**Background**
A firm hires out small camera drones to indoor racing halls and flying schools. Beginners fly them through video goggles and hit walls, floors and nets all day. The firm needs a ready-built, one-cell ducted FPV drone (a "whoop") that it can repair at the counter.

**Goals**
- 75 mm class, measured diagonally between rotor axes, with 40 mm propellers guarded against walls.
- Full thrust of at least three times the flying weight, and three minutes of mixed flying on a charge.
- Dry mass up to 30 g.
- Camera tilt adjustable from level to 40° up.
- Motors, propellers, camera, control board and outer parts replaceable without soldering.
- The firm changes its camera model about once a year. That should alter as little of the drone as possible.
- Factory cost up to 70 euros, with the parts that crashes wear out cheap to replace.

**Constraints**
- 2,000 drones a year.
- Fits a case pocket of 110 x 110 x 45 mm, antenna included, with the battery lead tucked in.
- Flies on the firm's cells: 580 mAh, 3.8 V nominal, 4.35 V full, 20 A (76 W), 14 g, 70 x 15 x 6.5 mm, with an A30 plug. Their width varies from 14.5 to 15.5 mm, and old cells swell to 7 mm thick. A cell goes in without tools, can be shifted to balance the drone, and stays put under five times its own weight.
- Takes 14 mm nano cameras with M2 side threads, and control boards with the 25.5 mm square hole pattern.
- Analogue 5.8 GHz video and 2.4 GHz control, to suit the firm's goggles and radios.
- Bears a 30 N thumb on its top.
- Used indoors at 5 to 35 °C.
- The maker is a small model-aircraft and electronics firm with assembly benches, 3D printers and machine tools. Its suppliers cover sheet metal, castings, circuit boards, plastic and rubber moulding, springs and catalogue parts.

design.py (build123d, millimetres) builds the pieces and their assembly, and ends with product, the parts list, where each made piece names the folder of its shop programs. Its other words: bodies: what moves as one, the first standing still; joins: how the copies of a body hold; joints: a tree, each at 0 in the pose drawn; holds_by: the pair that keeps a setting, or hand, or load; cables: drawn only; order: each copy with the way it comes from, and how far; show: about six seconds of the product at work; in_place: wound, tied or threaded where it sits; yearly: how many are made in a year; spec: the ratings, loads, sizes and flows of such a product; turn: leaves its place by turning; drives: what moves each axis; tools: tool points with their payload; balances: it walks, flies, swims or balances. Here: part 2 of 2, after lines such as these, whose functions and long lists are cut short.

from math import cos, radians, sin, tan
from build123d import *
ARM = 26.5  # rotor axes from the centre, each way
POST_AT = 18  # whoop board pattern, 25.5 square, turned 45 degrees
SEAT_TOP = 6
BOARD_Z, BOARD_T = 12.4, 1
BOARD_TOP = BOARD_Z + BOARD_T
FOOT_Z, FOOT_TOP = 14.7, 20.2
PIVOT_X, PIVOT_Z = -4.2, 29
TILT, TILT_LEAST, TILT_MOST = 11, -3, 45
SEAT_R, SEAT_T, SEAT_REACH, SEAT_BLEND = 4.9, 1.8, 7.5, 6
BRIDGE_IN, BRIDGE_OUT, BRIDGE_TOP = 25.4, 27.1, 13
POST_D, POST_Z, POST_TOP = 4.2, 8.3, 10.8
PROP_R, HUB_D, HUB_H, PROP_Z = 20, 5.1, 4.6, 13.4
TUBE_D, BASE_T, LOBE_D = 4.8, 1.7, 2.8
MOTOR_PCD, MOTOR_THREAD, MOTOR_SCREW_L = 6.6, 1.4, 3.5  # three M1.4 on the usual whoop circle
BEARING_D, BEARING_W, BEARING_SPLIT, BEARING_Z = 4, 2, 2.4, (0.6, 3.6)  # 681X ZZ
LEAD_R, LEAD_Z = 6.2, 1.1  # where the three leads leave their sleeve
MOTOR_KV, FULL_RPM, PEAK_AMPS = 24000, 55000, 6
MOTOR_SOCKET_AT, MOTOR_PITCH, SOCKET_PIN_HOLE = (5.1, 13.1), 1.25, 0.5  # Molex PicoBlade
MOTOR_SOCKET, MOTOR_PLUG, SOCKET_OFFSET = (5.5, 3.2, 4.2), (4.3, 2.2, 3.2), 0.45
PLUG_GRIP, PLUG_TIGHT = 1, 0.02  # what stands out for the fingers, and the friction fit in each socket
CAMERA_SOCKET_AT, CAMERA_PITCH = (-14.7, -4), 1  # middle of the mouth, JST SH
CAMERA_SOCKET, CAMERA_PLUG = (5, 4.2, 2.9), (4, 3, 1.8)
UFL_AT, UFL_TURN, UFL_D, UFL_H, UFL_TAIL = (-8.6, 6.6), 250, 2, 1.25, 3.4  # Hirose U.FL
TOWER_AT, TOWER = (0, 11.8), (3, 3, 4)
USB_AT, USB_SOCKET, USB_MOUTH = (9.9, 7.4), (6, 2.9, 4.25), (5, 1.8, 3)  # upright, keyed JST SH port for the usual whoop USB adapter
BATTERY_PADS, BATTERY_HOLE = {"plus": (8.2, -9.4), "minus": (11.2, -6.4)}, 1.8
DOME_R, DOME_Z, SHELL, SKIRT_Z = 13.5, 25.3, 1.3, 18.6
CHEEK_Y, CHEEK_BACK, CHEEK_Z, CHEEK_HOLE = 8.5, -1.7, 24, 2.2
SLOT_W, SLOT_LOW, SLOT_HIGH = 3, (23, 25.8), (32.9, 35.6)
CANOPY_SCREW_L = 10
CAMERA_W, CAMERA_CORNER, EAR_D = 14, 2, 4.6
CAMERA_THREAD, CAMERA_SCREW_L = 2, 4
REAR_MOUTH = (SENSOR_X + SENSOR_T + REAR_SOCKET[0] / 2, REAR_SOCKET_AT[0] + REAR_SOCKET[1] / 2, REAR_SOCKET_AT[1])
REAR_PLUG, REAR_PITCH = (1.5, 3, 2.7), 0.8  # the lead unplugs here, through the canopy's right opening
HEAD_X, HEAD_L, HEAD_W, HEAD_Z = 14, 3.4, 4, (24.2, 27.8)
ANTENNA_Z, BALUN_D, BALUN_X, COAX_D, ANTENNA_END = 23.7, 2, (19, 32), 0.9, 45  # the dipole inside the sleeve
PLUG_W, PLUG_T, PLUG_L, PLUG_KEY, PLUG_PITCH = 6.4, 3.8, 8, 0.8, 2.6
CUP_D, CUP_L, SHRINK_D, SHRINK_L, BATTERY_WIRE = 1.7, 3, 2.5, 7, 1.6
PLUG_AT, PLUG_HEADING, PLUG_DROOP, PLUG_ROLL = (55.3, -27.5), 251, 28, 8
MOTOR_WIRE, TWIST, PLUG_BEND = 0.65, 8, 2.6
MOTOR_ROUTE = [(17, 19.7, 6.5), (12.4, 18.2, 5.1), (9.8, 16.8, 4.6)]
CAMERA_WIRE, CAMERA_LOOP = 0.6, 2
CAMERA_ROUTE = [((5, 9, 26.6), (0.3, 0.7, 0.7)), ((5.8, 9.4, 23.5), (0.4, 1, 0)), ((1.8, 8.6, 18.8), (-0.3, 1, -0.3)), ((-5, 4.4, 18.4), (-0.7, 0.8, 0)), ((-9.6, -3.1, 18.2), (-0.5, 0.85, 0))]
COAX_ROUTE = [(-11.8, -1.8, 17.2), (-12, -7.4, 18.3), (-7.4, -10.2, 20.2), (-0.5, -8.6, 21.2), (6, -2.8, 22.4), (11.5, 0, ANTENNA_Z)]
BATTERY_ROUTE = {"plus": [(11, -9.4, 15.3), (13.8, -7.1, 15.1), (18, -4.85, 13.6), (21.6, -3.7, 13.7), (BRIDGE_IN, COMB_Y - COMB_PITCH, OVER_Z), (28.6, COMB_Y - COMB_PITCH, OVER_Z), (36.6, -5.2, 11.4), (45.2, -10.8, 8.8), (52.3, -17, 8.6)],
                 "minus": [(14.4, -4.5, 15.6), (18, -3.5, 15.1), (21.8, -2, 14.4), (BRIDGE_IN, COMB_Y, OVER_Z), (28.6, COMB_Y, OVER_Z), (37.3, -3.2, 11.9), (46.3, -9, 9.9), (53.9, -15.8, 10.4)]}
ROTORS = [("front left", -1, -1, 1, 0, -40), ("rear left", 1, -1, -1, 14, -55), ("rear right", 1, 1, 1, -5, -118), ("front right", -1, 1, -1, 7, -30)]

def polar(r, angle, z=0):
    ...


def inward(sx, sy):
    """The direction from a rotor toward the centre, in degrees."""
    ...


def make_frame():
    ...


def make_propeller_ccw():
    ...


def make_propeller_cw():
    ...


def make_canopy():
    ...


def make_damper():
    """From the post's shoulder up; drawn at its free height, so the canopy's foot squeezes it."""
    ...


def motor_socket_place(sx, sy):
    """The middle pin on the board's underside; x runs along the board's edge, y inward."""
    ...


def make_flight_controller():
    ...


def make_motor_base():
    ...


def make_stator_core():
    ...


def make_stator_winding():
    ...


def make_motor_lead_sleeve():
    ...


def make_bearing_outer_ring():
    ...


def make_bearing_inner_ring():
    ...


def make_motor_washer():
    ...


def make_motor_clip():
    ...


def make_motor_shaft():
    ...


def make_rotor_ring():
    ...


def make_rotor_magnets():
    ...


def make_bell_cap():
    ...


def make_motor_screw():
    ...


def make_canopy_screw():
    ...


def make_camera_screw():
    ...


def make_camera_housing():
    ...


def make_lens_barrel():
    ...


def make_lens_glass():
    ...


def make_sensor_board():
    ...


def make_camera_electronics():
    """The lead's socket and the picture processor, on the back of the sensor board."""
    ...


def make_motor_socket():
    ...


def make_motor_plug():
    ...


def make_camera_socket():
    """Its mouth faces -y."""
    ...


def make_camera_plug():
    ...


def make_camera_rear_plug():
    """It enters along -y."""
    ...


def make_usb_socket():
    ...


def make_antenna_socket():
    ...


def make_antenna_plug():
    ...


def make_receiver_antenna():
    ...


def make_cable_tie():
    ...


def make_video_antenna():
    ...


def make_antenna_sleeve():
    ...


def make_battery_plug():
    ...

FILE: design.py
def make_lead_sleeve():
    with BuildPart() as sleeve:
        with BuildSketch(Plane.XZ):
            bore = (CUP_D - PLUG_TIGHT) / 2
            Polygon((bore, 0), (bore, -SHRINK_L), (SHRINK_D / 2 - 0.15, -SHRINK_L), (SHRINK_D / 2 - 0.1, -CUP_L - 1.5), (SHRINK_D / 2, -CUP_L), (SHRINK_D / 2, 0), align=None)
        revolve(axis=Axis.Z)
    return sleeve.part


# Places
BASES = [Pos(sx * ARM, sy * ARM, SEAT_TOP) * Rot(0, 0, inward(sx, sy)) for _, sx, sy, *_ in ROTORS]
BELLS = [Pos(sx * ARM, sy * ARM, SEAT_TOP) * Rot(0, 0, bell) for _, sx, sy, _, _, bell in ROTORS]
PROPS = {hand: [Pos(sx * ARM, sy * ARM, PROP_Z) * Rot(0, 0, angle) for _, sx, sy, sense, angle, _ in ROTORS if sense == hand] for hand in (1, -1)}
SOCKETS = [Pos(0, 0, BOARD_Z) * motor_socket_place(sx, sy) for _, sx, sy, *_ in ROTORS]
POSTS = [Pos(polar(POST_AT, 90 * k)) for k in range(4)]
CAMERA = Pos(PIVOT_X, 0, PIVOT_Z) * Rot(0, TILT, 0)
CAMERA_PORT = Pos(*CAMERA_SOCKET_AT, BOARD_TOP) * Rot(0, 0, -45)
USB_PORT = Pos(*USB_AT, BOARD_TOP) * Rot(0, 0, -45)
UFL = Pos(*UFL_AT, BOARD_TOP)
HANG = Rot(0, 0, PLUG_HEADING + 90) * Rot(90 + PLUG_DROOP, 0, 0) * Rot(0, 0, PLUG_ROLL)
PLUG = Pos(*PLUG_AT, -(HANG * Pos(PLUG_KEY - PLUG_W / 2, -PLUG_T / 2, PLUG_L)).position.Z) * HANG


def spot(place, x, y, z):
    return (place * Pos(x, y, z)).position


def lead(d, finish, points, start=None, end=None, on_camera=0):
    """A cable through those points; the first on_camera of them tilt with the camera."""
    points = [Vector(p) for p in points]
    steps = [(b - a).normalized() for a, b in zip(points, points[1:])]
    ways = [Vector(start or steps[0]), *(a + b for a, b in zip(steps, steps[1:])), Vector(end or steps[-1])]
    return {"d": d, "finish": finish, "through": [["camera" if k < on_camera else "frame", list(p), list(w.normalized())] for k, (p, w) in enumerate(zip(points, ways))]}


def motor_leads(n):
    """Three phases, twisted from the motor's sleeve to the plug under the board."""
    _, sx, sy, *_ = ROTORS[n]
    way = polar(1, inward(sx, sy))
    route = Edge.make_spline([spot(BASES[n], LEAD_R, 0, LEAD_Z), *(Vector(sx * x, sy * y, z) for x, y, z in MOTOR_ROUTE)], [way, polar(1, inward(sx, sy))])
    count, leads = round(route.length / TWIST * 4), []
    for phase in (-1, 0, 1):
        points = []
        for k in range(count + 1):
            side, turn = (route % (k / count)).cross(Vector(0, 0, 1)).normalized(), radians(90 * (k - count + 1) + 120 * phase)
            points.append(route @ (k / count) + (side * sin(turn) + Vector(0, 0, cos(turn))) * MOTOR_WIRE * 0.6)
        end = spot(SOCKETS[n], phase * MOTOR_PITCH, SOCKET_OFFSET, MOTOR_SOCKET[2] + PLUG_GRIP)
        leads.append(lead(MOTOR_WIRE, "black rubber", [*points, end - way * PLUG_BEND - Vector(0, 0, PLUG_BEND), end], end=(0, 0, 1)))
    return leads


def camera_lead(k, finish):
    start = spot(CAMERA * Pos(REAR_MOUTH), 0, PLUG_GRIP, -k * REAR_PITCH)
    end, out = spot(CAMERA_PORT, k * CAMERA_PITCH, -PLUG_GRIP, CAMERA_SOCKET[2] / 2), polar(1, 225)
    loop = [end + Vector(0, 0, 2 * CAMERA_LOOP), end + out * CAMERA_LOOP + Vector(0, 0, CAMERA_LOOP), end]
    route = [Vector(p) - Vector(across) * k * CAMERA_WIRE for p, across in CAMERA_ROUTE]
    cable = lead(CAMERA_WIRE, finish, [start, *route, *loop], (0, 1, 0), -out, on_camera=1)
    cable["through"][-3][2] = list(out)
    return cable


def battery_lead(pole, finish, cup):
    way = spot(PLUG, 0, 0, 1) - PLUG.position
    cable = lead(BATTERY_WIRE, finish, [(*BATTERY_PADS[pole], BOARD_TOP + BATTERY_WIRE / 2), *BATTERY_ROUTE[pole], spot(PLUG, cup, 0, -SHRINK_L), spot(PLUG, cup, 0, -CUP_L)], end=way)
    cable["through"][-2][2] = list(way)
    next(point for point in cable["through"] if point[1][0] == BRIDGE_IN)[2] = [1, 0, 0]  # straight through the comb
    return cable


if __name__ == "__main__":
    base, core, winding, lead_sleeve = make_motor_base(), make_stator_core(), make_stator_winding(), make_motor_lead_sleeve()
    outer_ring, inner_ring, washer, clip = make_bearing_outer_ring(), make_bearing_inner_ring(), make_motor_washer(), make_motor_clip()
    shaft, cap, rotor_ring, magnets = make_motor_shaft(), make_bell_cap(), make_rotor_ring(), make_rotor_magnets()
    ccw, cw, damper, socket, plug, shrink = make_propeller_ccw(), make_propeller_cw(), make_damper(), make_motor_socket(), make_motor_plug(), make_lead_sleeve()
    motor_screw, canopy_screw, camera_screw = make_motor_screw(), make_canopy_screw(), make_camera_screw()
    assembly = Compound(children=[
        make_frame(),  # Frame-1
        *[place * base for place in BASES],  # Motor base
        *[place * core for place in BASES],  # Stator core
        *[place * winding for place in BASES],  # Stator winding
        *[place * lead_sleeve for place in BASES],  # Motor lead sleeve
        *[place * Pos(0, 0, z) * outer_ring for place in BASES for z in BEARING_Z],  # Bearing outer ring
        *[place * Pos(0, 0, z) * inner_ring for place in BELLS for z in BEARING_Z],  # Bearing inner ring
        *[place * shaft for place in BELLS],  # Motor shaft
        *[place * washer for place in BELLS],  # Motor washer
        *[place * clip for place in BELLS],  # Motor clip
        *[place * cap for place in BELLS],  # Bell cap
        *[place * rotor_ring for place in BELLS],  # Rotor ring
        *[place * magnets for place in BELLS],  # Rotor magnets
        *[place * Pos(polar(MOTOR_PCD / 2, 60 + 120 * k, -SEAT_T)) * Rot(180, 0, 0) * motor_screw for place in BASES for k in range(3)],  # Motor screw
        *[place * ccw for place in PROPS[1]],  # Propeller CCW
        *[place * cw for place in PROPS[-1]],  # Propeller CW
        Pos(0, 0, BOARD_Z) * make_flight_controller(),  # Flight controller-1
        *[place * Pos(0, 0, POST_TOP) * damper for place in POSTS],  # Damper
        *[place * socket for place in SOCKETS],  # Motor socket
        *[place * plug for place in SOCKETS],  # Motor plug
        CAMERA_PORT * make_camera_socket(),  # Camera socket-1
        CAMERA_PORT * make_camera_plug(),  # Camera plug-1
        USB_PORT * make_usb_socket(),  # USB socket-1
        UFL * make_antenna_socket(),  # Antenna socket-1
        UFL * Rot(0, 0, UFL_TURN) * make_antenna_plug(),  # Antenna plug-1
        Pos(*TOWER_AT, BOARD_TOP) * make_receiver_antenna(),  # Receiver antenna-1
        make_canopy(),  # Canopy-1
        *[place * Pos(0, 0, FOOT_TOP) * canopy_screw for place in POSTS],  # Canopy screw
        CAMERA * make_camera_housing(),  # Camera housing-1
        CAMERA * make_lens_barrel(),  # Lens barrel-1
        CAMERA * make_lens_glass(),  # Lens glass-1
        CAMERA * make_sensor_board(),  # Sensor board-1
        CAMERA * make_camera_electronics(),  # Camera electronics-1
        CAMERA * Pos(REAR_MOUTH) * make_camera_rear_plug(),  # Camera rear plug-1
        *[CAMERA * Pos(0, side * CHEEK_Y, 0) * Rot(-90 * side, 0, 0) * camera_screw for side in (-1, 1)],  # Camera screw
        make_cable_tie(),  # Cable tie-1
        make_video_antenna(),  # Video antenna-1
        make_antenna_sleeve(),  # Antenna sleeve-1
        PLUG * make_battery_plug(),  # Battery plug-1
        PLUG * Pos(-PLUG_PITCH / 2, 0, 0) * shrink,  # Red lead sleeve-1
        PLUG * Pos(PLUG_PITCH / 2, 0, 0) * shrink,  # Black lead sleeve-1
    ])

MOTOR = "brushless outrunner motor 1002, 24000 KV, 4.35 V 6 A, shaft 1.5"
PROPELLER = "whoop propeller 1610, 40 mm, two blades, bore for a 1.5 shaft"
CAMERA_UNIT = "FPV nano camera 14 mm, 5 V 0.5 W, composite video, brass M2 inserts"


def bought(name, material, finish, grams, **more):
    return {"bought": name, "material": material, "finish": finish, "grams": grams, **more}


def copies(name, *numbers):
    return [f"{name}-{n}" for n in numbers]


def male(d, pitch, length):
    return [{"male": True, "d": d, "pitch": pitch, "from": [0, 0, 0], "to": [0, 0, -length]}]


FOUR = (1, 2, 3, 4)
PROPELLERS = {1: "Propeller CCW-1", 2: "Propeller CW-1", 3: "Propeller CCW-2", 4: "Propeller CW-2"}
STATORS = {n: [f"{name}-{n}" for name in ("Motor base", "Stator core", "Stator winding", "Motor lead sleeve")] + copies("Bearing outer ring", 2 * n - 1, 2 * n) for n in FOUR}
SPINNING = {n: [f"{name}-{n}" for name in ("Motor shaft", "Motor washer", "Motor clip", "Bell cap", "Rotor ring", "Rotor magnets")] + copies("Bearing inner ring", 2 * n - 1, 2 * n) for n in FOUR}
CAMERA_PARTS = ["Camera housing-1", "Lens barrel-1", "Lens glass-1", "Sensor board-1", "Camera electronics-1"]
ON_BOARD = ["Camera socket-1", "USB socket-1", "Antenna socket-1", "Receiver antenna-1"]


def spin(turns):
    return {row[0]: 360 * turns * row[3] for row in ROTORS}


product = {
    "name": "1S ducted FPV whoop",
    "yearly": 2000,
    "pieces": {
        "Frame": {"folder": "frame", "material": "PP", "finish": "#5c5048 plastic"},
        # 1610 is the catalogue number that a propeller maker moulds into these blades; they are sold in sets of both hands
        "Propeller CCW": bought(f"{PROPELLER}, anticlockwise", "PC", "#3cc3e0 plastic", 0.22),
        "Propeller CW": bought(f"{PROPELLER}, clockwise", "PC", "#3cc3e0 plastic", 0.22),
        "Canopy": {"folder": "canopy", "material": "PA12", "finish": "#1c2428 plastic"},
        "Damper": {"folder": "damper", "material": "silicone", "finish": "#c4c9d8 plastic"},
        "Flight controller": {"folder": "flight_controller", "material": "FR4", "finish": "#ecebe6 plastic"},
        "Motor base": bought(MOTOR, "aluminium 7075", "black anodised", 0.18, threads=[
            {"male": False, "d": MOTOR_THREAD, "pitch": 0.3, "from": list(polar(MOTOR_PCD / 2, a)), "to": list(polar(MOTOR_PCD / 2, a, BASE_T))} for a in (60, 180, 300)]),
        "Stator core": bought(MOTOR, "electrical steel", "#2f5a32 paint", 0.44),
        "Stator winding": bought(MOTOR, "copper", "copper", 0.34),
        "Motor lead sleeve": bought(MOTOR, "polyolefin", "black plastic", 0.02),
        "Bearing outer ring": bought(MOTOR, "bearing steel", "steel", 0.09),
        "Bearing inner ring": bought(MOTOR, "bearing steel", "steel", 0.04),
        "Motor shaft": bought(MOTOR, "stainless steel 420", "stainless steel", 0.16),
        "Motor washer": bought(MOTOR, "brass", "brass", 0.004),
        "Motor clip": bought(MOTOR, "spring steel", "blackened steel", 0.007),
        "Bell cap": bought(MOTOR, "aluminium 7075", "#77868f paint", 0.15),
        "Rotor ring": bought(MOTOR, "steel", "stainless steel", 0.41),
        "Rotor magnets": bought(MOTOR, "neodymium N52", "nickel", 0.5),
        "Motor screw": bought("pan head screw M1.4 x 3.5, cross recess, with a thread lock patch", "steel", "blackened steel", 0.06, threads=male(MOTOR_THREAD, 0.3, MOTOR_SCREW_L)),
        "Canopy screw": bought("tapping screw for plastics 1.4 x 10, pan head", "steel", "blackened steel", 0.15, threads=male(MOTOR_THREAD, -0.45, CANOPY_SCREW_L)),
        "Camera screw": bought("button head socket screw M2 x 4, with a thread lock patch", "steel", "blackened steel", 0.16, threads=male(CAMERA_THREAD, 0.4, CAMERA_SCREW_L)),
        "Camera housing": bought(CAMERA_UNIT, "PC", "black plastic", 0.5, threads=[
            {"male": False, "d": CAMERA_THREAD, "pitch": 0.4, "from": [0, side * CAMERA_W / 2, 0], "to": [0, side * (CAMERA_W / 2 - 3.1), 0]} for side in (-1, 1)]),
        "Lens barrel": bought(CAMERA_UNIT, "PC", "black plastic", 0.65),
        "Lens glass": bought(CAMERA_UNIT, "glass", "#123326 plastic", 0.12),
        "Sensor board": bought(CAMERA_UNIT, "FR4", "#5a5238 paint", 0.35),
        "Camera electronics": bought(CAMERA_UNIT, "epoxy", "#3c3d46 plastic", 0.2),
        "Motor socket": bought("Molex PicoBlade 53047-0310 socket, 3 poles", "PA66", "#e6dcc8 plastic", 0.07),
        "Motor plug": bought("Molex PicoBlade 51021-0300 plug, 3 poles", "PA66", "#e6dcc8 plastic", 0.06),
        "Camera socket": bought("JST SH SM03B socket, 3 poles", "PA66", "#d9c9b8 plastic", 0.07),
        "Camera plug": bought("JST SH SHR-03V plug, 3 poles", "PA66", "#efe6dc plastic", 0.05),
        "Camera rear plug": bought("camera lead plug, 3 poles at 0.8 mm", "PA66", "#3c3d46 plastic", 0.02),
        "USB socket": bought("JST SH BM04B socket, 4 poles", "PA66", "black plastic", 0.09),
        "Antenna socket": bought("U.FL coaxial socket", "brass", "gold", 0.02),
        "Antenna plug": bought("U.FL coaxial plug", "brass", "gold", 0.05),
        "Receiver antenna": bought("2.4 GHz tower antenna Molex 47948", "LCP", "#d8cdbf plastic", 0.06),
        "Video antenna": bought("5.8 GHz sleeve dipole antenna", "brass", "black plastic", 0.3),
        "Cable tie": bought("cable tie 2.5 x 100, nylon, 80 N", "PA66", "#2a2a30 plastic", 0.2, flexible=True),
        "Antenna sleeve": bought("heat-shrink tube 6 mm, 3:1, adhesive lined", "polyolefin rubber", "#3d3940 plastic", 0.3),
        "Battery plug": bought("A30 battery plug, 2 poles, 15 A, 30 A peak", "PA66", "#2c2c2e plastic", 0.5),
        "Red lead sleeve": bought("heat-shrink tube 3 mm, red", "polyolefin rubber", "#d8202c plastic", 0.02),
        "Black lead sleeve": bought("heat-shrink tube 3 mm, black", "polyolefin rubber", "black plastic", 0.02),
    },
    "bodies": {
        "frame": ["Frame-1"],
        **{f"{ROTORS[n - 1][0]} rotor": [*SPINNING[n], PROPELLERS[n]] for n in FOUR},
        "camera": [*CAMERA_PARTS, "Camera rear plug-1", *copies("Camera screw", 1, 2)],
    },
    "joins": [
        *[[PROPELLERS[n], f"Motor shaft-{n}", "press"] for n in FOUR],  # a thumb under the motor's screws takes the push
        *[[part, "Flight controller-1", "solder"] for part in ON_BOARD + copies("Motor socket", *FOUR)],
        *[[f"Motor plug-{n}", f"Motor socket-{n}", "press"] for n in FOUR],
        ["Camera plug-1", "Camera socket-1", "press"],
        ["Camera rear plug-1", "Camera electronics-1", "press"],
        ["Antenna plug-1", "Antenna socket-1", "press"],  # it snaps over a fine bead
        ["Cable tie-1", "Canopy-1", "tie"],  # drawn tight, its ratchet holds it
        ["Antenna sleeve-1", "Cable tie-1", "glue"],  # the tube's lining melts as it shrinks
        ["Antenna sleeve-1", "Video antenna-1", "glue"],
        ["Red lead sleeve-1", "Battery plug-1", "press"],  # both are shrunk on by heat
        ["Black lead sleeve-1", "Battery plug-1", "press"],
    ],
    "joints": [
        *[{"name": name, "type": "hinge", "on": "frame", "moves": f"{name} rotor", "at": [sx * ARM, sy * ARM, SEAT_TOP], "axis": [0, 0, 1]} for name, sx, sy, *_ in ROTORS],
        {"name": "camera tilt", "type": "hinge", "on": "frame", "moves": "camera", "at": [PIVOT_X, 0, PIVOT_Z], "axis": [0, 1, 0], "range": [TILT_LEAST - TILT, TILT_MOST - TILT],
         "holds_by": ["Camera housing-1", "Canopy-1"]},
    ],
    # 24000 KV is 0.40 mN m an ampere: 5 A lasting, 6 A at peak. The propeller takes the peak torque at about 55,000 rpm, and hovers at about 25,000.
    # That takes 2.29 V of back-EMF and 6 A x (0.14 winding + 0.03 leads + 0.06 switches) = 3.7 V, which a fresh cell gives under load; at 3.4 V it is 52,000 rpm
    "drives": [{"joint": ROTORS[n - 1][0], "by": [f"Stator core-{n}", f"Rotor magnets-{n}"], "rated": 0.002, "peak": 0.0024, "speed": FULL_RPM * 6, "brake": False} for n in FOUR],
    "tools": [{"on": "Frame-1", "at": [0, 0, 4], "payload_kg": 0.014}],  # the flight cell, which is sold apart
    "balances": True,
    # VBAT, 3.0 to 4.35 V, about 6 A in a hover and 20 to 24 A in bursts: the pilot's cell, through the battery plug and the red and black leads to the board.
    #   It feeds four three-phase bridges of 5 A (6 A peak), each with its own EFM8BB51; three twisted leads and a plug reach each motor.
    #   As on all whoops, the 1.25 mm motor plugs run above their catalogue's 1 A: 1.5 A in a hover, 6 A for seconds.
    #   The rotors have no brake or encoder: the bridges brake them, and read their angle from the idle phase.
    # 5 V, 0.6 A, of which 0.4 A are used: step-up converter with a 2 A rectifier, or on the bench USB, through a diode that lets nothing back to the computer;
    #   for the 3.3 V converter and, by its red and black wires, the camera, whose video comes back on the yellow one.
    # 3.3 V, 0.4 A: step-down converter, for processor, gyro, receiver, display chip and the 20 mW video transmitter, whose coaxial cable reaches the antenna.
    # Stop: the radio's arming switch, or loss of the link, turns all bridges off; pulling the battery plug isolates the drone.
    #   There is no fuse, since one that blew would drop the drone; the board measures the cell and warns of low volts, and doesn't charge it.
    "cables": [
        *[cable for n in range(4) for cable in motor_leads(n)],
        camera_lead(1, "#f0b818 rubber"), camera_lead(0, "#e02018 rubber"), camera_lead(-1, "black rubber"),
        lead(COAX_D, "black rubber", [spot(UFL * Rot(0, 0, UFL_TURN), UFL_TAIL, 0, UFL_H + 0.4), *COAX_ROUTE, (HEAD_X, 0, ANTENNA_Z)], polar(1, UFL_TURN), (1, 0, 0)),
        battery_lead("plus", "#e02018 rubber", -PLUG_PITCH / 2), battery_lead("minus", "black rubber", PLUG_PITCH / 2),
    ],
    "order": [
        {"put": ["Frame-1"]},
        *[{"put": STATORS[n] + SPINNING[n], "from": [0, 0, 1], "travel": 20} for n in FOUR],
        {"put": copies("Motor screw", *range(1, 13)), "from": [0, 0, -1], "travel": 10},
        {"group": "controller", "steps": [
            {"put": ["Flight controller-1"]},
            {"put": ON_BOARD, "from": [0, 0, 1], "travel": 10},
            {"put": copies("Motor socket", *FOUR), "from": [0, 0, -1], "travel": 10},
            {"put": copies("Damper", *FOUR), "from": [0, 0, 1], "travel": 10},
            {"put": ["Camera plug-1"], "from": [-1, -1, 0], "travel": 10},  # the camera's lead stays on the board from here on, as do the battery's leads and plug
            {"put": ["Battery plug-1"], "from": [0, 0, 1], "travel": 20},
            *[{"put": [f"{colour} lead sleeve-1"], "from": list(spot(PLUG, 0, 0, -1) - PLUG.position), "travel": 10} for colour in ("Red", "Black")]]},  # they wait on the leads while these are soldered
        {"put": ["@controller"], "from": [0, 0, 1], "travel": 20},
        {"put": copies("Motor plug", *FOUR), "from": [0, 0, -1], "travel": 15},
        {"group": "head", "steps": [
            {"put": ["Canopy-1"]},
            {"put": CAMERA_PARTS, "path": [[2.5, 0, -0.5], [0, 0, -25]]},  # held by its rear plate, and pushed forward until its ears sit in their nests
            {"put": ["Camera screw-1"], "from": [0, -1, 0], "travel": 20},
            {"put": ["Camera screw-2"], "from": [0, 1, 0], "travel": 20}]},
        {"put": ["@head"], "from": [0, 0, 1], "travel": 20},
        {"put": copies("Canopy screw", *FOUR), "from": [0, 0, 1], "travel": 25},
        {"put": ["Camera rear plug-1"], "from": [0, 1, 0], "travel": 20},
        # Plug, cable and dipole are one lead. It is threaded plug first through the canopy's lower slot, while that is still empty
        {"put": ["Antenna plug-1"], "turn": {"at": list(UFL.position), "axis": [0, 0, 1], "angle": 360 - UFL_TURN},
         "path": [[0, 0, 2], [3 - UFL_AT[0], -UFL_AT[1], 0], [0, 0, SLOT_LOW[0] - BOARD_TOP - 2], [25, 0, 0]]},
        {"put": ["Video antenna-1"], "from": [1, 0, 0], "travel": 40},
        {"put": ["Cable tie-1"], "in_place": "tied"},  # for a repair, it bends aside with the antenna to free the rear canopy screw
        {"put": ["Antenna sleeve-1"], "from": [1, 0, 0], "travel": 40},  # shrunk at 120 C, which the nylon canopy bears
        {"put": list(PROPELLERS.values()), "from": [0, 0, 1], "travel": 8},
    ],
    "show": [
        {"move": {"camera tilt": 25}, "seconds": 1},
        {"move": spin(2), "seconds": 1.5},
        {"move": spin(12), "seconds": 3, "steady": True},
        {"move": {**spin(13), "camera tilt": 0}, "seconds": 1},
    ],
    "spec": {"grams": 26, "volts": 3.8, "watts": 76, "size": [None, 99, 39], "loads": [
        {"on": "Canopy-1", "newtons": 30, "way": [0, 0, -1], "at": [0, 0, DOME_Z + DOME_R]},  # a thumb on the crown
        *[{"on": PROPELLERS[n], "newtons": 0.5, "way": [0, 0, 1]} for n in FOUR],  # full thrust
    ]},
}
